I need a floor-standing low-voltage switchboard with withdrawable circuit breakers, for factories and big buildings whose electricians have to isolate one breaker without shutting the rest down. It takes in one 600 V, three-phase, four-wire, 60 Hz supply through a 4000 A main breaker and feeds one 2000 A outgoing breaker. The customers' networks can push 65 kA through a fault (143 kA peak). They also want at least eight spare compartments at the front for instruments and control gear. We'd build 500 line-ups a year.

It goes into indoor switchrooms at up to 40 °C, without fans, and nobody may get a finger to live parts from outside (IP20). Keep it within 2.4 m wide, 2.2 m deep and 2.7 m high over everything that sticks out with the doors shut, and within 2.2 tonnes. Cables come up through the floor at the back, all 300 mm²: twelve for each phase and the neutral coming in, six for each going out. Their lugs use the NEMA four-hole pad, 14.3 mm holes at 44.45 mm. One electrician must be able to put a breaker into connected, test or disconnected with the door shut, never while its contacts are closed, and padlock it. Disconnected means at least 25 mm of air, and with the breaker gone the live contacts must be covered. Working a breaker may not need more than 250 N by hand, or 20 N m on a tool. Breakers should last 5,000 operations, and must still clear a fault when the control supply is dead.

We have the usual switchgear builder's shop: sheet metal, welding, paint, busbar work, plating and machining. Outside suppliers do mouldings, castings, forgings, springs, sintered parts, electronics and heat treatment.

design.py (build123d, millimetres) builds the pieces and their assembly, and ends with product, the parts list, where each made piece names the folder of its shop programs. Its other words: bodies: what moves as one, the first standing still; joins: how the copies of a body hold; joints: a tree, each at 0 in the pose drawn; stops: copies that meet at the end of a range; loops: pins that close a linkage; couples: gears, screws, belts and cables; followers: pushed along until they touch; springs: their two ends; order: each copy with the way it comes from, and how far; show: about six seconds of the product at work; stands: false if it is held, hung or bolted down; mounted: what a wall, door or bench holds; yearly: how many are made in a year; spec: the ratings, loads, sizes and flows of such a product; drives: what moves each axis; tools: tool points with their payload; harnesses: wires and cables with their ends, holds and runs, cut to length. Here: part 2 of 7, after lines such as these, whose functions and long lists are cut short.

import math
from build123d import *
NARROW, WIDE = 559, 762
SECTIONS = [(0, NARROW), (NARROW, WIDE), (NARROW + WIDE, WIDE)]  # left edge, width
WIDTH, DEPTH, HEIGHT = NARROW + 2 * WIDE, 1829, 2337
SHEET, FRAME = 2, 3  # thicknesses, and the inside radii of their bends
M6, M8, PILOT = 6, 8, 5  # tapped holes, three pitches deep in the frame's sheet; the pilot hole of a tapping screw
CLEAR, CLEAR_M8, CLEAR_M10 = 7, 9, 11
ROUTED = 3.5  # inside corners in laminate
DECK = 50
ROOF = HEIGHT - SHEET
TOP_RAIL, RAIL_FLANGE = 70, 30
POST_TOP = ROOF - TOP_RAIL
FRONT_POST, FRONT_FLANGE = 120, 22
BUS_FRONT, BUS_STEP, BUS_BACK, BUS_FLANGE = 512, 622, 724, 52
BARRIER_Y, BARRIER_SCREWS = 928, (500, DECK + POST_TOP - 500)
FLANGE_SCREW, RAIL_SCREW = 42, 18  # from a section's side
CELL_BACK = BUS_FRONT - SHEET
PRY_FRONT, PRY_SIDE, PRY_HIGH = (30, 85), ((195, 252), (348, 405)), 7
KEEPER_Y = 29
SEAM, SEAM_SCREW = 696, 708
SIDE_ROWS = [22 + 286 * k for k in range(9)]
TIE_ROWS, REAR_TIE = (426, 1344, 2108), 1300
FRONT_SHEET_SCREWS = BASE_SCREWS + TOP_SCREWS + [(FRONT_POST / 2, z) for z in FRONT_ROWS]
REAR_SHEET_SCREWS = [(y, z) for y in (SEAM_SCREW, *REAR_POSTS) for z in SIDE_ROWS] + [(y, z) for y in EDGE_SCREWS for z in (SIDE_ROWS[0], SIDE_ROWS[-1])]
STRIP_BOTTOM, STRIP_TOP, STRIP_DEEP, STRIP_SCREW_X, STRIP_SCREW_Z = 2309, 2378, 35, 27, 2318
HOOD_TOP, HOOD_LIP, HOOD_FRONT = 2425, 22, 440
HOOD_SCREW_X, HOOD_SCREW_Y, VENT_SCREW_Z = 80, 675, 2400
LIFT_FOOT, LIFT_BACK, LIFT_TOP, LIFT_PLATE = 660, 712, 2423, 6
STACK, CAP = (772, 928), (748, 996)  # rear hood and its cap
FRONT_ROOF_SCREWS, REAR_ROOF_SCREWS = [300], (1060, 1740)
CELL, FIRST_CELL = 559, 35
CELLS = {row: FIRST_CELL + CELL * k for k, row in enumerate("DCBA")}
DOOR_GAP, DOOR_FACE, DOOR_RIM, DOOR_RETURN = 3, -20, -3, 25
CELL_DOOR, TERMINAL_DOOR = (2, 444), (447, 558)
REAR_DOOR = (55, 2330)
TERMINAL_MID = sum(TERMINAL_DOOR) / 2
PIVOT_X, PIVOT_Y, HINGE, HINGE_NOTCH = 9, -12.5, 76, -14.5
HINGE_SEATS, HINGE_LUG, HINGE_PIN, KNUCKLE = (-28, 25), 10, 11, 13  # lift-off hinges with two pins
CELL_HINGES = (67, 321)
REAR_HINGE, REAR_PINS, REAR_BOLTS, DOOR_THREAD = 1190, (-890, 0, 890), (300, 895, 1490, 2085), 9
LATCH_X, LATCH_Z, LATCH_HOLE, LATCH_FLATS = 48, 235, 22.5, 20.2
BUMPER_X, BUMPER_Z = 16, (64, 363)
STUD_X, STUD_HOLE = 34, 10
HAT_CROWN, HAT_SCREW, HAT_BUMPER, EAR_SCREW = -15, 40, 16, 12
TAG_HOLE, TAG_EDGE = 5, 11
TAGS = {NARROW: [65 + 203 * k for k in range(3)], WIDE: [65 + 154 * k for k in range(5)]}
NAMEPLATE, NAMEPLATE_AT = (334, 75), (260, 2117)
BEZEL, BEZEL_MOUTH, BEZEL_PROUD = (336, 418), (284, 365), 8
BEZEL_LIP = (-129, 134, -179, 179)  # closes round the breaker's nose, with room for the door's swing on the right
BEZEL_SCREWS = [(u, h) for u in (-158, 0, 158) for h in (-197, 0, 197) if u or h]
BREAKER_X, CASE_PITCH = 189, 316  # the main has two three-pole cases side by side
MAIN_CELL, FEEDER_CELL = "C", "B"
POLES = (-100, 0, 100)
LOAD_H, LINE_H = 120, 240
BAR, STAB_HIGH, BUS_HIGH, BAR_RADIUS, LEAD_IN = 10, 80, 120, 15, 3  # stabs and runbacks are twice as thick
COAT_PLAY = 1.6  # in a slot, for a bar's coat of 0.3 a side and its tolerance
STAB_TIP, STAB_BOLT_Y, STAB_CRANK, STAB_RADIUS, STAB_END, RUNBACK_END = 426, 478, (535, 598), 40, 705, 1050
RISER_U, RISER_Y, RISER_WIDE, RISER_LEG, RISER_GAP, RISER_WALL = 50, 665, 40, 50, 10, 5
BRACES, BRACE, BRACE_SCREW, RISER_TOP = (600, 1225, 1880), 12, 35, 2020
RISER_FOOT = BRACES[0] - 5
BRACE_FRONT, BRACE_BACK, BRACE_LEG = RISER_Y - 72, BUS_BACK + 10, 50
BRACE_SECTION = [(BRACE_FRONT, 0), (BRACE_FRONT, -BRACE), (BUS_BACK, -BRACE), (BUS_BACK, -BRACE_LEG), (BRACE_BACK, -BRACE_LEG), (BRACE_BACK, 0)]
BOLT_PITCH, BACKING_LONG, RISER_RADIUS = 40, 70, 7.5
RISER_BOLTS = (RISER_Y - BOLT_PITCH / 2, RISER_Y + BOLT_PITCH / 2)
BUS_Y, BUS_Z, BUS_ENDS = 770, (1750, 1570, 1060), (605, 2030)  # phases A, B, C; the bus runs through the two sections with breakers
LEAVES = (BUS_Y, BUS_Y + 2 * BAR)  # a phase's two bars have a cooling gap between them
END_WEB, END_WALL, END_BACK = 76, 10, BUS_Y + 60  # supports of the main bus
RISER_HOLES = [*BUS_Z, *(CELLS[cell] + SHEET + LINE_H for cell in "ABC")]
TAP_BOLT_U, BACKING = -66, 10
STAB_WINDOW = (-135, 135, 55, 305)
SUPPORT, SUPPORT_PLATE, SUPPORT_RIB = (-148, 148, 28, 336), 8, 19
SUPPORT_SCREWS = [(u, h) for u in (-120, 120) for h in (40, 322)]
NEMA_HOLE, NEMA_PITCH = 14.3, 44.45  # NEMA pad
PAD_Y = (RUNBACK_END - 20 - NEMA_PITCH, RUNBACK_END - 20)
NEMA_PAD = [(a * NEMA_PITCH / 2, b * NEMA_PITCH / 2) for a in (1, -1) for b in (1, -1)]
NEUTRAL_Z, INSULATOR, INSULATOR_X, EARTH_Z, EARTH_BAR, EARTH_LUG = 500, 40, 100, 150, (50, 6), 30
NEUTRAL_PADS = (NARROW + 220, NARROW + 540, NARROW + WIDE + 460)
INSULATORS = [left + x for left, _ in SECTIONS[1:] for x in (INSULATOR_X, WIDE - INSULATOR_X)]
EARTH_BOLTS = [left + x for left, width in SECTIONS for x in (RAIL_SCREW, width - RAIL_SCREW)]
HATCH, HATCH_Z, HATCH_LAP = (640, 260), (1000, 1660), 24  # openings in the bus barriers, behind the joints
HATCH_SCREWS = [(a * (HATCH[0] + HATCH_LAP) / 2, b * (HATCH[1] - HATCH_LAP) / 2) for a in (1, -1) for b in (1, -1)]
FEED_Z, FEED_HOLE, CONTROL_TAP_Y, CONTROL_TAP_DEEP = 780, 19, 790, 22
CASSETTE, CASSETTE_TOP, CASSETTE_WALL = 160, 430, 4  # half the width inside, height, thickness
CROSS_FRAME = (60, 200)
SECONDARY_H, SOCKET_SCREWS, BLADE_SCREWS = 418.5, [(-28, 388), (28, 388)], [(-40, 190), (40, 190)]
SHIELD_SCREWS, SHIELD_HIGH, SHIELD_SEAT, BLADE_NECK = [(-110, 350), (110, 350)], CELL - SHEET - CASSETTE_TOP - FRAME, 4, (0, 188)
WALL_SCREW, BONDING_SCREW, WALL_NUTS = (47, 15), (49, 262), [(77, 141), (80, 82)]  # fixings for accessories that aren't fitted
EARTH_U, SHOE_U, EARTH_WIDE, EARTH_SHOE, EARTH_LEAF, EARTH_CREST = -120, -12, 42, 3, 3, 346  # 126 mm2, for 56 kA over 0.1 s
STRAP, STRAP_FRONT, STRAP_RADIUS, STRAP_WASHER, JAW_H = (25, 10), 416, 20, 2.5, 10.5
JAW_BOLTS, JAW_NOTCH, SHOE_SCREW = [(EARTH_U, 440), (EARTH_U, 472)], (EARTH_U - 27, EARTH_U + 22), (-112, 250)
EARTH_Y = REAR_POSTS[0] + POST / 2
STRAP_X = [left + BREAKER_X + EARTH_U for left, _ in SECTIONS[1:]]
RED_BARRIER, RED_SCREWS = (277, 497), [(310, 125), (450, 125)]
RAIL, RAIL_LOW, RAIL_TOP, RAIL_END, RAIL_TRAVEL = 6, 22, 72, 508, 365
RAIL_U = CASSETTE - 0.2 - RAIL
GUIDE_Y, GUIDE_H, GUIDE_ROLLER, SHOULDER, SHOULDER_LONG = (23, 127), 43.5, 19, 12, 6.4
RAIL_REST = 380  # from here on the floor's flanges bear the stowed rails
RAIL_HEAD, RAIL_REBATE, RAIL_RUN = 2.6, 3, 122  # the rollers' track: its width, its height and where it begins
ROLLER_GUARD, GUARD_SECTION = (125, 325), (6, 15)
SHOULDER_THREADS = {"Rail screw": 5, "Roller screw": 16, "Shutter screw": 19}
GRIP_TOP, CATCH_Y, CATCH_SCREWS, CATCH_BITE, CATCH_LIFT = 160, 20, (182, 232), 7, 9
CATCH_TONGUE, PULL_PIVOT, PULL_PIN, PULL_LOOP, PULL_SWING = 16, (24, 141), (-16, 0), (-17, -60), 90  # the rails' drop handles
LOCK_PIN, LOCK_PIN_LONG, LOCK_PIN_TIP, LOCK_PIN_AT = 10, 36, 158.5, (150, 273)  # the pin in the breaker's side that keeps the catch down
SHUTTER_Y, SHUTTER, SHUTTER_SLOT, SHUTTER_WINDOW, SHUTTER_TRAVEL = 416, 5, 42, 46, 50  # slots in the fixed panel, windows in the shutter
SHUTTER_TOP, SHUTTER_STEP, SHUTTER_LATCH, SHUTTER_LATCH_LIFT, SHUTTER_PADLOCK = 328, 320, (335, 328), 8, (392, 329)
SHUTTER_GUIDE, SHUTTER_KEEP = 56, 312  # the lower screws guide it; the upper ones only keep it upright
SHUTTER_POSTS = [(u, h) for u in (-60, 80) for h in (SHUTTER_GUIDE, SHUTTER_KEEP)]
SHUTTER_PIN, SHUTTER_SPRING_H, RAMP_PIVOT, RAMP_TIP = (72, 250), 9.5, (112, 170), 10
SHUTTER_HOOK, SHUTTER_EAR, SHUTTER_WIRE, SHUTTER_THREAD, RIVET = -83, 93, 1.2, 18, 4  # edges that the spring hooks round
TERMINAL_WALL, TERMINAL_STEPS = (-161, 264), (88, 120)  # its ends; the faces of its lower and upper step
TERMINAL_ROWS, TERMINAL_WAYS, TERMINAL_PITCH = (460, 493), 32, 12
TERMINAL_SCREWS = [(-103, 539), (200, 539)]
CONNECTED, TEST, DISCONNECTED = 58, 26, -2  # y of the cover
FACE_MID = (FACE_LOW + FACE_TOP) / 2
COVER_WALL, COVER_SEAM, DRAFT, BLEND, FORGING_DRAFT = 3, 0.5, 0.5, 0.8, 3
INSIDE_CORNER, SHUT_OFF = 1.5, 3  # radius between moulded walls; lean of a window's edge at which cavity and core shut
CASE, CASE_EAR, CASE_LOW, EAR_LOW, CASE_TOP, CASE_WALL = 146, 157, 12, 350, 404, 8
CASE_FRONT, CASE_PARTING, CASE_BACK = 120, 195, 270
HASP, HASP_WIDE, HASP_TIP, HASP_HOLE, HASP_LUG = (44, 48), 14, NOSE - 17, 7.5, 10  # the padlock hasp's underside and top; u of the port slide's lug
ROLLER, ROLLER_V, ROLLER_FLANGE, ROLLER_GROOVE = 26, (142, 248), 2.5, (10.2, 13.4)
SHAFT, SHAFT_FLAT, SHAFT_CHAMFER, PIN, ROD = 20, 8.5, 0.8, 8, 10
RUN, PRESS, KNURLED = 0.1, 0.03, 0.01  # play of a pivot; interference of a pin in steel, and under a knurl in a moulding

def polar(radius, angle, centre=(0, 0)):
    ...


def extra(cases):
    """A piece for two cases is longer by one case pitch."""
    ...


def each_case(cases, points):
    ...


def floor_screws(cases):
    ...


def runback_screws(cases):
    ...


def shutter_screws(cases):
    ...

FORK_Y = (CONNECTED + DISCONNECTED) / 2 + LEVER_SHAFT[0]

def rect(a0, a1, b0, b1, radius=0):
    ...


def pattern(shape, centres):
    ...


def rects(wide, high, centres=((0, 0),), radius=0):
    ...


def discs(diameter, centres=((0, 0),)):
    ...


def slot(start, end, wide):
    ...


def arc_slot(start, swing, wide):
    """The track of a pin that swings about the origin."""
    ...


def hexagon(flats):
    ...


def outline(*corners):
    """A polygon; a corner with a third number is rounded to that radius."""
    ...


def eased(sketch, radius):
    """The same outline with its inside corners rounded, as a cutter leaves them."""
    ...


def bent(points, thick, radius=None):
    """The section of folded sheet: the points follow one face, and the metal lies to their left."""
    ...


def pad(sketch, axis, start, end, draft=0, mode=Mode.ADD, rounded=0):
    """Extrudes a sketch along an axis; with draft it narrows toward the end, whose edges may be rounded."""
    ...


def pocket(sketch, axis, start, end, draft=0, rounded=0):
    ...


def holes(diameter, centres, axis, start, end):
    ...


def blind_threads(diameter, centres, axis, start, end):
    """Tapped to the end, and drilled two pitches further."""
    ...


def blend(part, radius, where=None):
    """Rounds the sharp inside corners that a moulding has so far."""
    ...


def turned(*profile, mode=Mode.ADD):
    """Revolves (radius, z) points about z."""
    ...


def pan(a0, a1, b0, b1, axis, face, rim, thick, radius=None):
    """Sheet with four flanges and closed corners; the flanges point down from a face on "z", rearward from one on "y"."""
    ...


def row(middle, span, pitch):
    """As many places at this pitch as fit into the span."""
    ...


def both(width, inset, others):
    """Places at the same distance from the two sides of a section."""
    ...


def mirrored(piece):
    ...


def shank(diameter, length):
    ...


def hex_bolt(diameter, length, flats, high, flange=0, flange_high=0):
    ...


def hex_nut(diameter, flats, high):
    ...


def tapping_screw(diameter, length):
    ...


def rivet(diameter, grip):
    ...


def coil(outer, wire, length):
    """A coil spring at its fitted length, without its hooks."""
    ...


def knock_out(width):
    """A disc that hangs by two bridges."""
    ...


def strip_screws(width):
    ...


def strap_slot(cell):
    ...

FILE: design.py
# ======== End sheets, roofs and hoods


def make_front_end_sheet():
    with BuildPart() as part:
        pad(rect(0, BUS_BACK - 4, 0, HEIGHT), "x", 0, SHEET)
        for y0, y1 in PRY_SIDE:
            pocket(rect(y0, y1, 0, PRY_HIGH), "x", 0, SHEET)
        holes(CLEAR, FRONT_SHEET_SCREWS + [(SEAM_SCREW, z) for z in SIDE_ROWS], "x", 0, SHEET)
        holes(CLEAR, [(28, 2294), (52, 2252), (52, 75)], "x", 0, SHEET)  # spare
        holes(CLEAR_M10, [(FRONT_POST / 2, z) for z in TIE_ROWS], "x", 0, SHEET)
    return part.part


def make_rear_end_sheet_right():
    """Its front edge is joggled to lap the front sheet."""
    with BuildPart() as part:
        pad(bent([(0, DEPTH), (0, BUS_BACK + 14), (SHEET, BUS_BACK - 2), (SHEET, SEAM)], SHEET), "z", 0, HEIGHT)
        holes(CLEAR, REAR_SHEET_SCREWS, "x", 0, 2 * SHEET)
    return part.part


def make_rear_end_sheet_left():
    return mirrored(make_rear_end_sheet_right())


def front_roof(width):
    """Its rear edge is folded up as the vent panel under the front hood."""
    with BuildPart() as part:
        pad(bent([(0, ROOF), (BUS_FRONT, ROOF), (BUS_FRONT, HOOD_TOP)], SHEET), "x", 0, width)
        pocket(knock_out(width) + discs(CLEAR, both(width, RAIL_SCREW, FRONT_ROOF_SCREWS)), "z", ROOF, HEIGHT)
        pocket(rects(8, 45, [(x, HOOD_FRONT + 32) for x in row(width / 2, width - 120, 20)]), "z", ROOF, HEIGHT)
        pocket(discs(CLEAR, both(width, RAIL_SCREW, [VENT_SCREW_Z])) + rects(14, 8, both(width, 22, [HEIGHT + 16])), "y", CELL_BACK, BUS_FRONT)
        pocket(rects(8, 45, [(x, HEIGHT + 36) for x in row(width / 2, width - 220, 20)]), "y", CELL_BACK, BUS_FRONT)
    return part.part


def make_front_roof_narrow():
    return front_roof(NARROW)


def make_front_roof_wide():
    return front_roof(WIDE)


def rear_roof(width):
    with BuildPart() as part:
        pad(rect(0, width, LIFT_BACK, DEPTH), "z", 0, SHEET)
        holes(CLEAR, both(width, RAIL_SCREW, REAR_ROOF_SCREWS), "z", 0, SHEET)
        pocket(rect(40, width - 40, STACK[0] + 15, STACK[1] - 15, 8), "z", 0, SHEET)
    return part.part


def make_rear_roof_narrow():
    return rear_roof(NARROW)


def make_rear_roof_wide():
    return rear_roof(WIDE)


def top_strip(width, sections):
    """The fascia, which is also the front rail for a breaker hoist."""
    length = width * sections
    with BuildPart() as part:
        pad(bent([(STRIP_DEEP, HEIGHT), (STRIP_DEEP, STRIP_TOP), (-SHEET, STRIP_TOP), (-SHEET, STRIP_BOTTOM)], SHEET), "x", 1, length - 1)
        holes(CLEAR_M8, [(k * width + x, STRIP_SCREW_Z) for k in range(sections) for x in strip_screws(width)], "y", -SHEET, 0)
        holes(6, both(length, 12, [STRIP_TOP - 11]) + both(length, 31, [STRIP_TOP - 11]), "y", -SHEET, 0)
    return part.part


def make_top_strip_short():
    return top_strip(NARROW, 1)


def make_top_strip_long():
    return top_strip(WIDE, 2)


def front_hood(width):
    top, trough, back = HOOD_TOP + SHEET, ROOF + LIFT_PLATE + SHEET, BUS_STEP + SHEET
    with BuildPart() as part:
        pad(bent([(HOOD_SCREW_Y + 15, trough), (back, trough), (back, top), (HOOD_FRONT, top), (HOOD_FRONT, top - HOOD_LIP)], SHEET), "x", 0, width)
        holes(CLEAR, both(width, HOOD_SCREW_X, [HOOD_SCREW_Y]), "z", trough - SHEET, trough)
    return part.part


def make_front_hood_narrow():
    return front_hood(NARROW)


def make_front_hood_wide():
    return front_hood(WIDE)


def vent_stack(width):
    with BuildPart() as part:
        pan(0, width, *STACK, "z", HOOD_TOP + SHEET, HEIGHT, SHEET)
        pocket(rects(8, 45, [(x, HEIGHT + 50) for x in row(width / 2, width - 120, 20)]), "y", *STACK)
    return part.part


def make_vent_stack_narrow():
    return vent_stack(NARROW)


def make_vent_stack_wide():
    return vent_stack(WIDE)


def vent_cap(width):
    top = HOOD_TOP + 2 * SHEET
    with BuildPart() as part:
        pad(bent([(CAP[1], top - HOOD_LIP), (CAP[1], top), (CAP[0], top), (CAP[0], top - HOOD_LIP)], SHEET), "x", 0, width)
    return part.part


def make_vent_cap_narrow():
    return vent_cap(NARROW)


def make_vent_cap_wide():
    return vent_cap(WIDE)


# ======== Doors


def door_pan(width, heights, hinges, radius=SHEET):
    pan(DOOR_GAP, width - DOOR_GAP, *heights, "y", DOOR_FACE, DOOR_RIM, SHEET, radius)
    for z in (hinge + seat for hinge in hinges for seat in HINGE_SEATS):
        pocket(rect(HINGE_NOTCH, 0, z - HINGE_LUG - HINGE_PIN - 1, z + 1), "x", DOOR_GAP, DOOR_GAP + SHEET)


def latch_hole(width, z):
    pocket(Pos(width - LATCH_X, z) * (discs(LATCH_HOLE) & rects(LATCH_FLATS, LATCH_FLATS)), "y", DOOR_FACE, DOOR_FACE + SHEET)


def cell_door(width, breaker=False):
    with BuildPart() as part:
        door_pan(width, CELL_DOOR, CELL_HINGES)
        latch_hole(width, LATCH_Z)
        if breaker:
            centre = Pos(BREAKER_X, SHEET + FACE_MID)
            pocket(centre * rects(BEZEL_MOUTH[0] + 7, BEZEL_MOUTH[1] + 7, radius=3), "y", DOOR_FACE, DOOR_FACE + SHEET)
            pocket(centre * discs(4, BEZEL_SCREWS), "y", DOOR_FACE, DOOR_FACE + SHEET)
    return part.part


def make_door_angle():
    # The return flange of a cell door, welded in since no punch fits behind it
    edge, (low, high) = -DOOR_GAP - SHEET, CELL_DOOR
    with BuildPart() as part:
        pad(bent([(edge, DOOR_FACE + 2 * SHEET), (edge, DOOR_RIM), (-DOOR_GAP - DOOR_RETURN, DOOR_RIM)], SHEET), "z", low + SHEET + 0.5, high - SHEET - 0.5)
        holes(5, [(-BUMPER_X, z) for z in BUMPER_Z], "y", DOOR_RIM - SHEET, DOOR_RIM)
    return part.part


def make_cell_door_narrow():
    return cell_door(NARROW)


def make_cell_door_wide():
    return cell_door(WIDE)


def make_breaker_door():
    return cell_door(WIDE, breaker=True)


def terminal_door(width):
    with BuildPart() as part:
        door_pan(width, TERMINAL_DOOR, [TERMINAL_MID])
        holes(TAG_HOLE, [(x, z) for x in TAGS[width] for z in (TERMINAL_DOOR[0] + TAG_EDGE, TERMINAL_DOOR[1] - TAG_EDGE)], "y", DOOR_FACE, DOOR_FACE + SHEET)
        holes(STUD_HOLE, [(width - STUD_X, TERMINAL_MID)], "y", DOOR_FACE, DOOR_FACE + SHEET)
    return part.part


def make_terminal_door_narrow():
    return terminal_door(NARROW)


def make_terminal_door_wide():
    return terminal_door(WIDE)


def rear_door(width):
    # Bolted shut, since the lugs behind it stay live
    with BuildPart() as part:
        door_pan(width, REAR_DOOR, [REAR_HINGE + z for z in REAR_PINS], FRAME)
        holes(CLEAR_M10, [(width - RAIL_SCREW, z) for z in REAR_BOLTS], "y", DOOR_FACE, DOOR_FACE + SHEET)
        pocket(rects(8, 110, [(x, z) for x in row(width / 2, width - 180, 20) for z in (REAR_DOOR[0] + 190, REAR_DOOR[1] - 190)]), "y", DOOR_FACE, DOOR_FACE + SHEET)
    return part.part


def make_rear_door_narrow():
    return rear_door(NARROW)


def make_rear_door_wide():
    return rear_door(WIDE)


def frame_leaf(pairs):
    with BuildPart() as part:
        pad(rect(4, 12, -PIVOT_Y - 2, -PIVOT_Y), "z", pairs[0] - HINGE / 2, pairs[-1] + HINGE / 2)
        for seat in (z + seat for z in pairs for seat in HINGE_SEATS):
            pad(discs(7) + rect(0, 2.5, 0, -PIVOT_Y) + rect(0, 4, -PIVOT_Y - 2, -PIVOT_Y), "z", seat - HINGE_LUG, seat)
            pad(discs(4), "z", seat, seat + HINGE_PIN)
    return part.part


def door_leaf(pairs):
    face = DOOR_FACE + SHEET - PIVOT_Y
    with BuildPart() as part:
        for seat in (z + seat for z in pairs for seat in HINGE_SEATS):
            pad(discs(7) + rect(0, 2.5, face, 0) + rect(0, 6, face, face + 2) - discs(4.1), "z", seat, seat + KNUCKLE)
        pad(rect(5, 16, face, face + 2), "z", pairs[0] - HINGE / 2, pairs[-1] + HINGE / 2)
    return part.part


def make_hinge_frame_leaf():
    return frame_leaf([0])


def make_hinge_door_leaf():
    return door_leaf([0])


def make_rear_hinge_frame_leaf():
    return frame_leaf(REAR_PINS)


def make_rear_hinge_door_leaf():
    return door_leaf(REAR_PINS)


def make_latch_housing():
    """z points out of the door, from its face."""
    with BuildPart() as part:
        pad(discs(22) & rects(20, 20), "z", -18, 0)
        turned((0, 0), (15, 0), (15, 3), (12.5, 6), (0, 6))
        pocket(discs(12.1), "z", -18, 6)
    return part.part


def make_latch_knob():
    with BuildPart() as part:
        turned((0, -18.2), (6, -18.2), (6, 6.1), (13, 6.1), (13, 12), (9, 17), (0, 17))
        pad(outline((-13, 8), (13, 8), (21, 16, 4), (21, 29, 6), (-21, 29, 6), (-21, 16, 4)), "y", -6, 6)
        pocket(discs(6), "z", -18.2, -6)  # M6
    return part.part


def make_latch_nut():
    return hex_nut(22, 27, 5)


def make_latch_cam():
    """The cranked tongue, sold with its screw."""
    reach = DOOR_FACE - KEEPER_Y - FRAME
    with BuildPart() as part:
        pad(bent([(40, reach), (15, reach), (15, -18.2), (-9, -18.2)], 3, 1.5), "y", -8, 8)
        pad(discs(6), "z", -18.2, -9)
        pad(hexagon(10), "z", -25.2, -21.2)
    return part.part


def make_door_bolt():
    """Its shoulder seats on the post, at z = 0, as its head meets the door."""
    with BuildPart() as part:
        add(Pos(0, 0, -DOOR_FACE) * hex_bolt(10, -DOOR_FACE, 13, 7.5, 17, 1.6))
        shank(M8, DOOR_THREAD)
    return part.part


def make_bumper():
    with BuildPart() as part:
        turned((0, -5), (2, -5), (3.2, -SHEET), (2.5, -SHEET), (2.5, 0), (6.5, 0), (6.5, 1.5), (5, 3), (0, 3))
    return part.part


def make_stud_ferrule():
    with BuildPart() as part:
        turned((2.55, 0), (4.4, 0), (4.4, -4), (4.8, -4), (5.35, -SHEET), (4.95, -SHEET), (4.95, 0), (8, 0), (8, 1), (2.55, 1))
        pocket(rects(12, 1.5) + rects(1.5, 12), "z", -4, 0)  # four tongues that snap behind the door
    return part.part


def make_door_stud():
    """A quarter turn sets its cross pin behind the cross bar's ear."""
    pin = DOOR_FACE - SHEET - 1.25
    with BuildPart() as part:
        turned((0, pin - 2.5), (2.5, pin - 2.5), (2.5, -1), (3.5, -1), (3.5, -0.1), (2.5, -0.1), (2.5, 1.1), (7, 1.1), (7, 7, 2), (0, 7))
        pad(discs(2.5, [(0, pin)]), "y", -4.7, 4.7)
        pocket(rects(1.2, 8), "z", 5, 7)
    return part.part


def make_bumper_bracket():
    with BuildPart() as part:
        pad(bent([(0, -47), (0, -27), (HAT_CROWN + SHEET, -27), (HAT_CROWN + SHEET, 27), (0, 27), (0, 47)], SHEET), "x", -11, 11)
        holes(CLEAR, [(0, -HAT_SCREW), (0, HAT_SCREW)], "y", HAT_CROWN, 0)
        holes(STUD_HOLE + 2, [(0, 0)], "y", HAT_CROWN, 0)
        holes(5, [(0, -HAT_BUMPER), (0, HAT_BUMPER)], "y", HAT_CROWN, 0)
    return part.part


def make_bezel():
    """z points out of the door, from its face."""
    (wide, high), (mouth_wide, mouth_high), wall = BEZEL, BEZEL_MOUTH, 2.5
    collar = rects(mouth_wide + 2 * wall, mouth_high + 2 * wall, radius=4.5)
    with BuildPart() as part:
        pad(rects(wide, high, radius=7), "z", 0, 1.5)
        pad(rects(wide, high, radius=7), "z", 1.5, BEZEL_PROUD, 10)
        pocket(rects(wide - 2 * wall, high - 2 * wall, radius=4.5), "z", 0, BEZEL_PROUD - wall, 10)
        pad(collar, "z", BEZEL_PROUD - wall, -14, 1, rounded=1.5 * wall)
        blend(part, wall / 2)
        pad(discs(8, BEZEL_SCREWS), "z", BEZEL_PROUD - wall, 0, 1)
        pocket(rects(mouth_wide, mouth_high, radius=2), "z", BEZEL_PROUD, wall - 14, 1, wall / 2)
        pocket(rect(*BEZEL_LIP, 6), "z", wall - 14, -14, 1)
        holes(2.8, BEZEL_SCREWS, "z", 0, BEZEL_PROUD)
    return part.part


def make_bezel_screw():
    return tapping_screw(3.5, 9.5)


def make_nameplate():
    with BuildPart() as part:
        pad(rects(*NAMEPLATE, radius=10), "z", 0, 1)
    return part.part


# ======== Bus


def make_riser_channel():
    """Two face each other across a cooling gap; y counts from the middle of the gap."""
    half, tip, web = RISER_WIDE / 2, RISER_GAP / 2, RISER_GAP / 2 + RISER_LEG
    with BuildPart() as part:
        pad(bent([(half, tip), (half, web), (-half, web), (-half, tip)], RISER_WALL, RISER_RADIUS), "z", RISER_FOOT, RISER_TOP)
        holes(CLEAR_M10, [(BOLT_PITCH / 2, z) for z in RISER_HOLES], "x", -half, half)
    return part.part


def riser_brace(floor):
    """Holds the risers apart against fault forces; the lowest has floors that they stand on."""
    front, back, edge = BRACE_FRONT, BRACE_BACK, RAIL_FLANGE + 1
    centres = [(BREAKER_X + k * CASE_PITCH + u + RISER_U, RISER_Y) for k in (0, 1) for u in POLES]
    with BuildPart() as part:
        pad(outline(*BRACE_SECTION), "x", edge, WIDE - edge)
        pocket(rects(2 * BUS_FLANGE + 14, 2 * (BUS_BACK - front), both(WIDE, 0, [front]), 6.5), "z", -BRACE, 0)
        pocket(rects(RISER_WIDE + 0.4, 2 * RISER_LEG + RISER_GAP + 0.4, centres, 8), "z", 0, RISER_FOOT - BRACES[0] if floor else -BRACE)
        holes(CLEAR_M8, both(WIDE, FLANGE_SCREW, [-BRACE_SCREW]), "y", BUS_BACK, back)
    return part.part


def make_riser_brace():
    return riser_brace(False)


def make_riser_foot():
    return riser_brace(True)


def stab_bar():
    """Cranked from its pole to the left face of its riser."""
    seat = RISER_U - RISER_WIDE / 2
    with BuildPart() as part:
        pad(bent([(BAR, STAB_TIP), (BAR, STAB_CRANK[0]), (seat, STAB_CRANK[1]), (seat, STAB_END)], 2 * BAR, STAB_RADIUS), "z", -STAB_HIGH / 2, STAB_HIGH / 2)
        holes(CLEAR_M10, [(y, 0) for y in RISER_BOLTS], "x", seat - 2 * BAR, seat)
    return part.part


def runback_bar():
    with BuildPart() as part:
        pad(rect(STAB_TIP, RUNBACK_END, -STAB_HIGH / 2, STAB_HIGH / 2), "x", -BAR, BAR)
        holes(CLEAR_M8, [(STAB_BOLT_Y, 0)], "x", -BAR, BAR)
        holes(NEMA_HOLE, [(y, up * NEMA_PITCH / 2) for y in PAD_Y for up in (1, -1)], "x", -BAR, BAR)  # NEMA pad, four holes
        blind_threads(M6, [(0, CONTROL_TAP_Y)], "z", STAB_HIGH / 2, STAB_HIGH / 2 - CONTROL_TAP_DEEP)
    return part.part


def led_in(bar):
    """Two chamfers lead the breaker's fingers onto the blade."""
    with BuildPart() as part:
        add(bar)
        chamfer(part.faces().sort_by(Axis.Y)[0].edges().filter_by(Axis.Z), LEAD_IN)
    return part.part


def make_stab_bar():
    return led_in(stab_bar())


def make_runback_bar():
    return led_in(runback_bar())


def make_bus_tap():
    side = -RISER_WIDE / 2
    with BuildPart() as part:
        pad(bent([(side, RISER_Y - BOLT_PITCH), (side, BUS_Y), (TAP_BOLT_U - 19, BUS_Y)], BAR, BAR_RADIUS), "z", -BUS_HIGH / 2, BUS_HIGH / 2)
        holes(CLEAR_M10, [(y, 0) for y in RISER_BOLTS], "x", side - BAR, side)
        holes(CLEAR_M10, [(TAP_BOLT_U, up * BOLT_PITCH / 2) for up in (1, -1)], "y", BUS_Y - BAR, BUS_Y)
    return part.part


def make_backing_plate():
    with BuildPart() as part:
        pad(rects(BACKING_LONG, 30, radius=3), "z", 0, BACKING)
        holes(10, [(-BOLT_PITCH / 2, 0), (BOLT_PITCH / 2, 0)], "z", 0, BACKING)  # M10
    return part.part


def make_bus_spacer():
    """Fills the cooling gap at a joint."""
    with BuildPart() as part:
        pad(rects(BUS_HIGH, 38, radius=3), "z", 0, BAR)
        holes(CLEAR_M10, [(-BOLT_PITCH / 2, 0), (BOLT_PITCH / 2, 0)], "z", 0, BAR)
    return part.part


def main_bar(phase):
    taps = [left + BREAKER_X + k * CASE_PITCH + POLES[phase] + RISER_U + TAP_BOLT_U for (left, _), cases in zip(SECTIONS[1:], (2, 1)) for k in range(cases)]
    with BuildPart() as part:
        pad(rect(BUS_ENDS[0] + POLES[phase] - POLES[0], BUS_ENDS[1], -BUS_HIGH / 2, BUS_HIGH / 2), "y", 0, BAR)
        holes(CLEAR_M10, [(x, up * BOLT_PITCH / 2) for x in taps for up in (1, -1)], "y", 0, BAR)
    return part.part


def make_main_bar_a():
    return main_bar(0)


def make_main_bar_b():
    return main_bar(1)


def make_main_bar_c():
    return main_bar(2)


def support_section():
    foot, web = -RAIL_FLANGE - 1, -END_WEB
    return [(foot, BRACE_BACK + END_WALL), (web + END_WALL, BRACE_BACK + END_WALL), (web + END_WALL, END_BACK), (web, END_BACK), (web, BRACE_BACK), (foot, BRACE_BACK)]


def make_bus_support():
    """An upright angle on the braces, at the right of each section with risers, with a slot for each bar of the main bus."""
    with BuildPart() as part:
        pad(outline(*support_section()), "z", min(BUS_Z) - 90, BRACES[-1])
        pocket(rects(BAR + COAT_PLAY, BUS_HIGH + 5, [(y + BAR / 2, z) for y in LEAVES for z in BUS_Z], ROUTED), "x", -END_WEB, END_WEB)
        holes(CLEAR_M8, [(-FLANGE_SCREW, z - BRACE_SCREW) for z in BRACES[1:]], "y", BRACE_BACK, BRACE_BACK + END_WALL)
    return part.part


def make_neutral_bar():
    with BuildPart() as part:
        pad(rect(*BUS_ENDS, -BUS_HIGH / 2, BUS_HIGH / 2), "y", 0, BAR)
        holes(CLEAR_M10, [(x, 0) for x in INSULATORS], "y", 0, BAR)
        holes(NEMA_HOLE, [(pad_x + x, z) for pad_x in NEUTRAL_PADS for x, z in NEMA_PAD], "y", 0, BAR)  # NEMA pads
    return part.part


def make_earth_bar():
    high, thick = EARTH_BAR
    with BuildPart() as part:
        pad(rect(5, WIDTH - 5, -high / 2, high / 2), "y", 0, thick)
        holes(CLEAR_M8, [(x, 0) for x in EARTH_BOLTS], "y", 0, thick)
        holes(CLEAR_M10, [(x, 0) for x in STRAP_X], "y", 0, thick)
        holes(NEMA_HOLE, [(left + width / 2 + side * NEMA_PITCH / 2, 0) for left, width in SECTIONS for side in (1, -1)], "y", 0, thick)  # NEMA pads
    return part.part


def earth_strap(cell):
    """Leads from the jaw in a breaker's cell, through the bus room, down to the earth bar."""
    (wide, thick), back, bolt = STRAP, EARTH_Y + EARTH_BAR[1], EARTH_Z - CELLS[cell] - SHEET
    low = JAW_H - thick / 2
    with BuildPart() as part:
        pad(bent([(STRAP_FRONT, low), (back, low), (back, bolt - EARTH_BAR[0] / 2)], thick, STRAP_RADIUS), "x", EARTH_U - wide / 2, EARTH_U + wide / 2)
        holes(CLEAR_M10, JAW_BOLTS, "z", low, low + thick)
        holes(CLEAR_M10, [(EARTH_U, bolt)], "y", back, back + thick)
    return part.part


def make_earth_strap_main():
    return earth_strap(MAIN_CELL)


def make_earth_strap_feeder():
    return earth_strap(FEEDER_CELL)


def make_strap_washer():
    with BuildPart() as part:
        pad(discs(30) - discs(10.5), "z", 0, STRAP_WASHER)
    return part.part


def stab_support_moulding():
    """Three slots that guide the stabs, three with a rib that a runback is bolted to, and four posts for the shutter."""
    face = CELL_BACK - SUPPORT_PLATE
    with BuildPart() as part:
        pad(rect(*SUPPORT, 8), "y", CELL_BACK, face, 1)
        pocket(rects(2 * BAR + 2, STAB_HIGH + 2, [(u, LINE_H) for u in POLES]), "y", CELL_BACK, face, DRAFT)
        pocket(rects(2 * BAR + 1, STAB_HIGH + 1, [(u - 0.4, LOAD_H) for u in POLES]), "y", CELL_BACK, face, DRAFT)
        pad(rects(SUPPORT_RIB, 60, [(u + BAR + 0.04 + SUPPORT_RIB / 2, LOAD_H) for u in POLES], 2), "y", face, STAB_BOLT_Y - 16, DRAFT)
        pad(discs(22, SHUTTER_POSTS), "y", face, SHUTTER_Y + 3, 1)
        pocket(discs(12, SHUTTER_POSTS), "y", CELL_BACK, SHUTTER_Y + 31, 1)
        holes(CLEAR, SUPPORT_SCREWS, "y", face, CELL_BACK)
    return part.part


def make_stab_support():
    with BuildPart() as part:
        add(stab_support_moulding())
        blind_threads(M8, SHUTTER_POSTS, "y", SHUTTER_Y + 3, SHUTTER_Y + 3 + SHUTTER_THREAD)
        holes(M8, [(STAB_BOLT_Y, LOAD_H)], "x", *SUPPORT[:2])
    return part.part


def bus_barrier(width, cell=None, cases=0):
    """Parts the bus from the cable room."""
    with BuildPart() as part:
        pad(rect(FRAME, width - FRAME, DECK + 3, POST_TOP - 3), "y", 0, SHEET)
        holes(CLEAR, both(width, RAIL_SCREW, BARRIER_SCREWS), "y", 0, SHEET)
        pocket(rects(8, 110, [(x, z) for x in row(width / 2, width - 180, 20) for z in (DECK + 130, POST_TOP - 130)]), "y", 0, SHEET)
        if cases:
            windows = pattern(rect(*STAB_WINDOW[:2], -66, 66, 10), each_case(cases, [(0, LOAD_H)]))
            pocket(Pos(BREAKER_X, CELLS[cell] + SHEET) * (windows + discs(PILOT, runback_screws(cases))), "y", 0, SHEET)
            pocket(pattern(rects(*HATCH, radius=10) + discs(PILOT, HATCH_SCREWS), [(width / 2, z) for z in HATCH_Z]), "y", 0, SHEET)
            pocket(discs(CLEAR_M10, both(width, INSULATOR_X, [NEUTRAL_Z])) + strap_slot(cell), "y", 0, SHEET)
    return part.part

def make_bus_hatch():
    with BuildPart() as part:
        pad(rects(*(size + 2 * HATCH_LAP for size in HATCH), radius=5), "y", 0, SHEET)
        holes(CLEAR, HATCH_SCREWS, "y", 0, SHEET)
    return part.part


def make_bus_barrier_narrow():
    return bus_barrier(NARROW)


def make_bus_barrier_main():
    return bus_barrier(WIDE, MAIN_CELL, 2)


def make_bus_barrier_feeder():
    return bus_barrier(WIDE, FEEDER_CELL, 1)


def runback_support(cases):
    """One plate ties all of a breaker's runbacks together against fault forces."""
    with BuildPart() as part:
        pad(rect(SUPPORT[0], SUPPORT[1] + extra(cases), LOAD_H - 95, LOAD_H + 95, 8), "y", 0, 6)
        pocket(rects(2 * BAR + COAT_PLAY, STAB_HIGH + 5, each_case(cases, [(u, LOAD_H) for u in POLES]), ROUTED), "y", 0, 6)
        holes(CLEAR, runback_screws(cases), "y", 0, 6)
    return part.part


def make_runback_support():
    return runback_support(1)


def make_runback_support_double():
    return runback_support(2)


def make_neutral_insulator():
    with BuildPart() as part:
        turned((5, 0), (16, 0), (16, 10), (22, 14), (22, INSULATOR - 14), (16, INSULATOR - 10), (16, INSULATOR), (5, INSULATOR), (5, INSULATOR - 16), (0, INSULATOR - 16), (0, 19), (5, 19))
    return part.part


def make_cable_lug():
    """A six-way screw lug; z points away from the pad, x to where the cables enter. Its ports are staggered, so that all screws face along y, clear of the next phase."""
    front, back, low, top, half = 64, 124, -2 * BAR, 52, 58
    levels = row((low + top) / 2, 42, 21)
    with BuildPart() as part:
        pad(rect(-40, front, -38, 38), "z", 0, 18)
        pad(rect(-half, half, low, top, 3), "x", front, back)
        holes(12, NEMA_PAD, "z", 0, 18)  # M12
        for side in (-1, 1):
            holes(23, [(side * y, z) for y, z in zip((39, 15.5, 39), levels)], "x", front + 10, back)
            pocket(pattern(hexagon(9.5), [(back - 25, z) for z in levels]), "y", side * half, side * (half - 5))
    return part.part


def make_earth_lug():
    """A block for four earth cables; z points away from the pad, y to where they enter."""
    ports = row(0, 75, 24)
    with BuildPart() as part:
        pad(rect(-52, 52, -20, 50), "z", 0, EARTH_LUG)
        holes(12, [(side * NEMA_PITCH / 2, 0) for side in (1, -1)], "z", 0, EARTH_LUG)  # M12
        holes(16, [(x, 12) for x in ports], "y", 18, 50)
        pocket(pattern(hexagon(8), [(x, 35) for x in ports]), "z", EARTH_LUG - 5, EARTH_LUG)
    return part.part


def bus_bolt(length):
    """A hexagon head on its captive conical washer: a ring spanner reaches it between the phases."""
    return hex_bolt(10, length, 16, 8.9, 23, 2.5)


def make_riser_bolt():
    return bus_bolt(25)


def make_neutral_bolt():
    return bus_bolt(35)


def make_bus_bolt():
    return bus_bolt(50)


def make_joint_bolt():
    return bus_bolt(35)


def make_stab_bolt():
    return hex_bolt(8, 38, 13, 7.3, 18, 2)


def make_lug_bolt():
    return hex_bolt(12, 35, 18, 10, 28, 2.5)


# ======== Cassettes


def cassette_floor(cases):
    right, top = CASSETTE + extra(cases), RAIL_LOW - 0.1
    with BuildPart() as part:
        pad(bent([(-CASSETTE, top), (-CASSETTE, 0), (right, 0), (right, top)], FRAME), "y", 2 * SHEET, RAIL_END - 4)
        pocket(outline((0, top - 1.5), (RAIL_REST - 30, top - 1.5), (RAIL_REST, top), (0, top)), "x", -CASSETTE, right)
        pocket(discs(CLEAR, floor_screws(cases)) + rect(*JAW_NOTCH, EARTH_CREST - 24, RAIL_END, 3), "z", 0, FRAME)
        holes(M6, [WALL_SCREW], "x", right - FRAME, right)
        holes(PIN - PRESS, [RAMP_PIVOT], "z", 0, FRAME)
    return part.part


def make_cassette_floor_single():
    return cassette_floor(1)


def make_cassette_floor_double():
    return cassette_floor(2)


def make_cassette_wall():
    through = ("x", 0, CASSETTE_WALL)
    with BuildPart() as part:
        pad(rect(0, RAIL_END, 0, CASSETTE_TOP, 3), *through)
        pocket(rect(0, 8, 272, 354) + rects(50, 69, [(90, 286), (90, 361)], 3) + slot((24, 408), (40, 408), 9), *through)
        pocket(outline((CROSS_FRAME[1], CASSETTE_TOP), (CROSS_FRAME[1], 395, 8), (290, 395, 8), (320, CASSETTE_TOP)), *through)  # way for arc gas
        holes(52, [(83, 42)], *through)
        holes(6.5, [(23, h) for h in (66, 83, 305, 322, 340)], *through)
        pocket(discs(CLEAR_M8, WALL_NUTS) + discs(CLEAR, [WALL_SCREW]) + discs(M6, [BONDING_SCREW]), *through)
        holes(M8, [(y, GUIDE_H) for y in GUIDE_Y] + [(CATCH_Y, h) for h in CATCH_SCREWS] + [SHUTTER_LATCH], *through)
        pocket(rect(SHUTTER_Y - 10, SHUTTER_Y + 4, RAIL_TOP, SHUTTER_TOP + 4, 3), *through)  # the open shutter reaches through
        pocket(Pos(*SHUTTER_PADLOCK) * (discs(HASP_HOLE) + slot((0, -17), (0, -27), 12)), *through)  # for a padlock's shackle
    return part.part


def cross_frame(cases):
    with BuildPart() as part:
        pad(rect(-CASSETTE - CASSETTE_WALL, CASSETTE + CASSETTE_WALL + extra(cases), *CROSS_FRAME, 3), "z", 0, FRAME)
        pocket(discs(CLEAR, BLADE_SCREWS) + rects(28, 10, [BLADE_NECK], 3), "z", 0, FRAME)
        if cases > 1:
            holes(M6, [(u + CASE_PITCH, y) for u, y in BLADE_SCREWS] + RED_SCREWS, "z", 0, FRAME)
    return part.part


def make_cross_frame_single():
    return cross_frame(1)


def make_cross_frame_double():
    return cross_frame(2)


def gas_plate(cases):
    # Ties the walls' rear corners and keeps arc gas off the stabs
    with BuildPart() as part:
        pad(rect(-CASSETTE - CASSETTE_WALL, CASSETTE + CASSETTE_WALL + extra(cases), 330, RAIL_END, 3), "z", 0, SHEET)
        holes(11, [(u, y) for u in row(extra(cases) / 2, 270 + extra(cases), 30) for y in (355, 380, 405)], "z", 0, SHEET)
    return part.part


def make_gas_plate_single():
    return gas_plate(1)


def make_gas_plate_double():
    return gas_plate(2)


def make_arc_shield():
    # Turns arc gas rearward, away from the terminals; two bosses hang it from the floor above
    wall, top, foot, crest = 3, 104, 200, 304
    with BuildPart() as part:
        pad(bent([(148, 0), (foot, 0), (crest, top), (390, top), (392, top - 25)], wall), "x", -150, 150)
        for u in (-145, 145):
            pad(rect(u - 2.5, u + 2.5, foot + wall, crest), "z", 1, top - 1, DRAFT)
        pocket(outline((foot - 1, 0), (crest + 1, 0), (crest + 1, top), (crest - 1, top)) - bent([(148, 0), (foot, 0), (crest, top), (390, top)], wall), "x", -150, 150)
        pad(discs(27, SHIELD_SCREWS), "z", top, SHIELD_HIGH, 2)
        blend(part, INSIDE_CORNER)
        pocket(discs(21, SHIELD_SCREWS), "z", top, SHIELD_HIGH - SHIELD_SEAT, 2, INSIDE_CORNER)
        pocket(discs(CLEAR, SHIELD_SCREWS + BLADE_SCREWS) + rects(28, 10, [BLADE_NECK], 3), "z", 0, SHIELD_HIGH)
    return part.part


def make_red_barrier():
    """Closes the terminal room over the main's second case; two wells take its screws."""
    slope = [(44, 0), (50, 0), (100, 44), (140, 44), (140, 48), (98, 48), (44, 1)]
    with BuildPart() as part:
        pad(outline(*slope), "x", *RED_BARRIER)
        pad(discs(27, RED_SCREWS), "z", 45, 0, 2)
        blend(part, INSIDE_CORNER)
        pocket(discs(21, RED_SCREWS), "z", 48, 4, 2, INSIDE_CORNER)
        holes(CLEAR, RED_SCREWS, "z", 0, 4)
    return part.part


def rail_blank():
    """Its slot runs on two rollers. Its front plate has the handle's pivot, the catch's notch and the fork that the levering arm pulls in; a ramp lifts the catch on the way in."""
    back = FORK_Y + 22
    with BuildPart() as part:
        pad(outline((2, RAIL_LOW, 3), (RAIL_END, RAIL_LOW, 3), (RAIL_END, RAIL_TOP, 3), (back, RAIL_TOP, 5), (back, GRIP_TOP - 10, 2), (back - 14, GRIP_TOP, 2), (2, GRIP_TOP, 3)), "x", 0, RAIL)
        pocket(slot((GUIDE_Y[0], GUIDE_H), (GUIDE_Y[1] + RAIL_TRAVEL, GUIDE_H), GUIDE_ROLLER + 0.2), "x", 0, RAIL)
        pocket(slot((FORK_Y, 130), (FORK_Y, GRIP_TOP), 12.2), "x", 0, RAIL)
        pocket(rects(CATCH_TONGUE + 0.4, 2 * CATCH_BITE, [(CATCH_Y, GRIP_TOP)]) + Pos(*PULL_PIVOT) * arc_slot(PULL_PIN, -PULL_SWING, PIN + 0.3), "x", 0, RAIL)
        holes(PIN - PRESS, [PULL_PIVOT], "x", 0, RAIL)
    return part.part


def make_extension_rail():
    with BuildPart() as part:
        add(rail_blank())
        for face, way in ((0, 1), (RAIL, -1)):
            pocket(rect(RAIL_RUN - 6, RAIL_END + 6, RAIL_TOP - RAIL_REBATE, RAIL_TOP + 12, 6), "x", face, face + way * (RAIL - RAIL_HEAD) / 2)
    return part.part


def make_roller_guard():
    # Lies over the rollers, so that the breaker can't tip while its handle is worked
    (wide, high), low = GUARD_SECTION, RAIL_TOP + ROLLER + ROLLER_FLANGE + 0.6
    with BuildPart() as part:
        pad(rect(0, wide, low, low + high), "y", *ROLLER_GUARD)
    return part.part


def make_rail_catch():
    # A drop bolt that falls into the stowed rail's notch. The breaker's lock pin lies over its tail in all positions but DISCONNECTED
    # Lifted by the incoming rail, the tail stops a breaker whose gear isn't at DISCONNECTED
    (lower, upper), (v, h) = CATCH_SCREWS, LOCK_PIN_AT
    front, back, top, arm = DISCONNECTED + v + LOCK_PIN / 2 + 2 - CATCH_Y, CONNECTED + v + LOCK_PIN / 2 - CATCH_Y, h - LOCK_PIN / 2 - 1, upper + 16
    with BuildPart() as part:
        pad(rect(-15, 15, GRIP_TOP + 1, arm, 4) + rect(-CATCH_TONGUE / 2, CATCH_TONGUE / 2, GRIP_TOP - CATCH_BITE, lower, 1), "x", 0, RAIL)
        pad(outline((0, arm - 24), (front + 10, arm - 18, 30), (back, top - 8, 3), (back, top, 2), (front, top, 1), (front, arm, 6), (0, arm)), "x", 0, RAIL)
        pocket(slot((0, upper), (0, lower - CATCH_LIFT), SHOULDER + 0.2), "x", 0, RAIL)
    return part.part


def make_rail_handle():
    # Hangs beside the breaker, with its loop ahead of the cover; swung up for the pull, its pin lifts the catch
    v, h = PULL_LOOP
    with BuildPart() as part:
        pad(slot((0, 0), PULL_PIN, 20) + outline((10, 0), (PULL_PIN[0] - 10, 0), polar(21, 168, PULL_LOOP), polar(21, -6, PULL_LOOP)) + discs(42, [PULL_LOOP]), "z", 0, RAIL)
        pocket(discs(PIN + RUN) + discs(PIN - PRESS, [PULL_PIN]) + slot(PULL_LOOP, (v + 4, h + 26), 26), "z", 0, RAIL)
    return part.part


def shoulder_screw(name, shoulder=SHOULDER):
    """z = 0 is the shoulder's seat."""
    top, head = SHOULDER_LONG + 3, shoulder / 2 + 3
    with BuildPart() as part:
        turned((0, 0), (shoulder / 2, 0), (shoulder / 2, SHOULDER_LONG), (head, SHOULDER_LONG), (head, top - 0.5), (head - 0.5, top), (0, top))
        pocket(hexagon(5), "z", top - 4, top)
        shank(M8, SHOULDER_THREADS[name])
    return part.part


def make_rail_roller():
    return shoulder_screw("Rail screw", GUIDE_ROLLER)


def make_rail_screw():
    return shoulder_screw("Rail screw")


def make_roller_screw():
    return shoulder_screw("Roller screw")


def make_shutter_screw():
    return shoulder_screw("Shutter screw")


def make_earth_contact():
    # Two make a jaw that grips the breaker's shoe from DISCONNECTED to CONNECTED, with 45 N on each of eight fingers
    # At 123 kA peak a finger is pushed off with 65 N, and the opposite leaf's current draws it on with 260 N.
    root = STRAP[1] / 2
    bow = [(EARTH_CREST - 16, root + 0.5), (EARTH_CREST, EARTH_SHOE / 2 - 0.05), (STRAP_FRONT - 2, root), (JAW_BOLTS[-1][1] + 16, root)]
    with BuildPart() as part:
        pad(bent(bow, EARTH_LEAF, 4), "x", -EARTH_WIDE / 2, EARTH_WIDE / 2)
        pocket(pattern(slot((0, 0), (0, STRAP_FRONT + 4), EARTH_LEAF), [(u, 0) for u in row(0, EARTH_WIDE * 2 / 3, (EARTH_WIDE + EARTH_LEAF) / 4)]), "z", 0, STRAP[1])
        holes(CLEAR_M10, [(0, y) for _, y in JAW_BOLTS], "z", 0, STRAP[1])
    return part.part


def shutter_slots(cases):
    return each_case(cases, [(u, h) for u in POLES for h in (LOAD_H, LINE_H)])


def shutter_panel(cases):
    # It fills the cassette, so that no finger gets round it to the stabs; the earth jaw, the spring and the ramp's tip pass under it
    left, right, low, top, rail, inset = 0.5 - CASSETTE, CASSETTE - 0.5 + extra(cases), FRAME + 1, CASSETTE_TOP - 0.5, RAIL_TOP + 0.5, RAIL + 0.5
    notches = rect(*JAW_NOTCH, 0, JAW_H + 12) + rect(SHUTTER_HOOK, RAMP_PIVOT[0] + RAMP_TIP, 0, SHUTTER_SPRING_H + 5.4)
    with BuildPart() as part:
        pad(eased(rect(left, right, rail + ROUTED, top) + rect(left + inset, right - inset, low, top) - notches, ROUTED), "y", 0, 3)
        pocket(rects(SHUTTER_SLOT, STAB_HIGH + 6, shutter_slots(cases), ROUTED), "y", 0, 3)
        holes(8.2, shutter_screws(cases), "y", 0, 3)
        pocket(Pos(SHUTTER_HOOK, SHUTTER_SPRING_H) * (discs(3, [(-5, 0)]) + slot((ROUTED, 0), (ROUTED, 5.4), 2 * ROUTED)), "y", 0, 3)  # for the spring's hook and end
    return part.part


def make_shutter_panel():
    return shutter_panel(1)


def make_shutter_panel_double():
    return shutter_panel(2)


def shutter(cases):
    # Drawn open; it slides to the left to cover the fixed panel's slots, and the latch then drops into the step of its tongue
    left, right = POLES[0] + SHUTTER_WINDOW / 2, POLES[2] + SHUTTER_WINDOW / 2 + extra(cases)
    step_u, cover = RAIL_U - 1 + SHUTTER_TRAVEL + extra(cases), POLES[2] - SHUTTER_WINDOW
    plate = rect(left, right + 25, 28, SHUTTER_TOP) + rect(right, right + cover, RAIL_TOP + 3, SHUTTER_TOP) + rect(SHUTTER_EAR, SHUTTER_EAR + 44, SHUTTER_SPRING_H - 5, 28)
    tongue = rect(right, step_u, 296, SHUTTER_TOP) + rect(right, step_u + 11, 296, SHUTTER_STEP - ROUTED)
    notch = rect(RAMP_PIVOT[0] - RAMP_TIP / 2, RAMP_PIVOT[0] + RAMP_TIP / 2, 0, FRAME + RAIL + 4) + rect(0, RAMP_PIVOT[0], 0, SHUTTER_SPRING_H)
    with BuildPart() as part:
        pad(eased(plate + tongue - notch, ROUTED), "y", -SHUTTER, 0)
        pocket(rects(SHUTTER_WINDOW, STAB_HIGH + 6, [(u, h) for u, h in shutter_slots(cases) if u > left], ROUTED), "y", -SHUTTER, 0)
        for u, h in shutter_screws(cases):
            pocket(slot((u, h), (u + SHUTTER_TRAVEL, h), SHOULDER + (0.3 if h == SHUTTER_GUIDE else 2)), "y", -SHUTTER, 0)
        holes(3, [(SHUTTER_EAR + 5, SHUTTER_SPRING_H + 4.5)], "y", -SHUTTER, 0)
    return part.part


def make_shutter_single():
    return shutter(1)


def make_shutter_double():
    return shutter(2)


def make_shutter_ramp():
    # A lever on the cassette's floor. The pin under the breaker swings it aside between DISCONNECTED and TEST, and then runs along its edge
    (edge, crest), (_, dwell), (_, tip) = about(RAMP_PIVOT, *((SHUTTER_PIN[0] + PIN / 2, y) for y in (TEST + SHUTTER_PIN[1] - 3, CONNECTED + SHUTTER_PIN[1] + 8, SHUTTER_Y + 8)))
    half, hub = RAMP_TIP / 2, 12
    with BuildPart() as part:
        pad(discs(2 * hub) + outline((hub, 0), (hub, dwell), (half, tip - 30), (half, tip, 2), (-half, tip, 2), (-half, tip - 30), (edge, dwell, 6), (edge, crest, 3), (-hub, crest - 21, 8), (-hub, 0)), "z", 0, RAIL)
        pocket(discs(PIN + RUN), "z", 0, RAIL)
    return part.part


def make_shutter_latch():
    # Its heavy end lies before the shut shutter's tongue, and can be padlocked there; the ear of the breaker's case presses its nose down
    (back, low), (_, ear), padlock = about(SHUTTER_LATCH, (SHUTTER_Y - 1, SHUTTER_STEP), (0, EAR_LOW), SHUTTER_PADLOCK)
    with BuildPart() as part:
        pad(discs(26) + outline((0, low), (back, low, 1), (back, 38, 5), (14, 38, 5), (14, 8), (-62, 14, 8), (-80, ear + 13.7, 5), (-116, ear - 8, 2), (-110, ear - 14, 2)), "z", 0, RAIL)
        pocket(discs(SHOULDER + 0.2) + discs(HASP_HOLE, [padlock]), "z", 0, RAIL)
    return part.part


def make_rivet():
    return rivet(RIVET, 9)


def shutter_spring(travel):
    return coil(10, SHUTTER_WIRE, SHUTTER_EAR - travel - SHUTTER_HOOK - SHUTTER_WIRE)


def make_shutter_spring():
    return shutter_spring(0)


def make_shutter_spring_shut():
    """The same spring, as it sits behind a shut shutter."""
    return shutter_spring(SHUTTER_TRAVEL)


def make_terminal_hanger():
    top, face = CELL - SHEET, TERMINAL_STEPS[1] + SHEET
    with BuildPart() as part:
        pad(bent([(face + 25, top), (face, top), (face, top - 30)], SHEET), "x", *TERMINAL_WALL)
        holes(PILOT, TERMINAL_SCREWS, "y", face, face + SHEET)
    return part.part


def make_terminal_wall():
    (lower, upper), (left, right), shelf = TERMINAL_STEPS, TERMINAL_WALL, 477
    middle = (left + right) / 2
    with BuildPart() as part:
        pad(bent([(upper, CELL - 10), (upper, shelf), (lower, shelf), (lower, CASSETTE_TOP + FRAME)], SHEET), "x", left, right)
        pocket(rects(TERMINAL_WAYS * TERMINAL_PITCH - 4, 14, [(middle, h) for h in TERMINAL_ROWS]), "y", lower, upper + SHEET)
        holes(CLEAR, TERMINAL_SCREWS + [(middle, TERMINAL_SCREWS[0][1])], "y", upper, upper + SHEET)
        holes(5, [(u, 521) for u in (-138, -84, 22, 128, 234)] + [(right - 10, 511)], "y", upper, upper + SHEET)
        holes(5, [(left + 10, 466), (right - 10, 466)], "y", lower, lower + SHEET)
    return part.part


def make_terminal_block():
    """A row of control terminals; z points out of the wall."""
    length = TERMINAL_WAYS * TERMINAL_PITCH
    with BuildPart() as part:
        pad(rects(length, 22), "z", 0, 24)
        pad(rects(length - 4.4, 13.8), "z", -10, 0)
        for u in row(0, length - 60, 100):  # latches that spring out behind the wall
            pad(outline((-7.4, -SHEET), (-6.9, -8), (6.9, -8), (7.4, -SHEET)), "x", u - 5, u + 5)
        pocket(rects(length - 8, 11.4), "z", -10, 6)
        pocket(rects(6, 13, [(u, 0) for u in row(0, length - TERMINAL_PITCH, TERMINAL_PITCH)]), "z", 18, 24)
    return part.part


def make_secondary_blade():
    # Its tongue is in the breaker's socket from TEST to CONNECTED
    root = CONNECTED + CASE_FRONT + 2
    with BuildPart() as part:
        pad(rect(-55, 55, root, CROSS_FRAME[1], 2), "z", SECONDARY_H - 2, CASSETTE_TOP)
        pad(rect(-50, 50, TEST + CASE_FRONT - 12, root + 5, 4), "z", SECONDARY_H - 2, SECONDARY_H + 2)
        pad(rects(26, 8, [BLADE_NECK], 2), "z", CASSETTE_TOP, CASSETTE_TOP + 8)  # its leads leave through this neck
        holes(M6, BLADE_SCREWS, "z", CASSETTE_TOP - 10, CASSETTE_TOP)
    return part.part
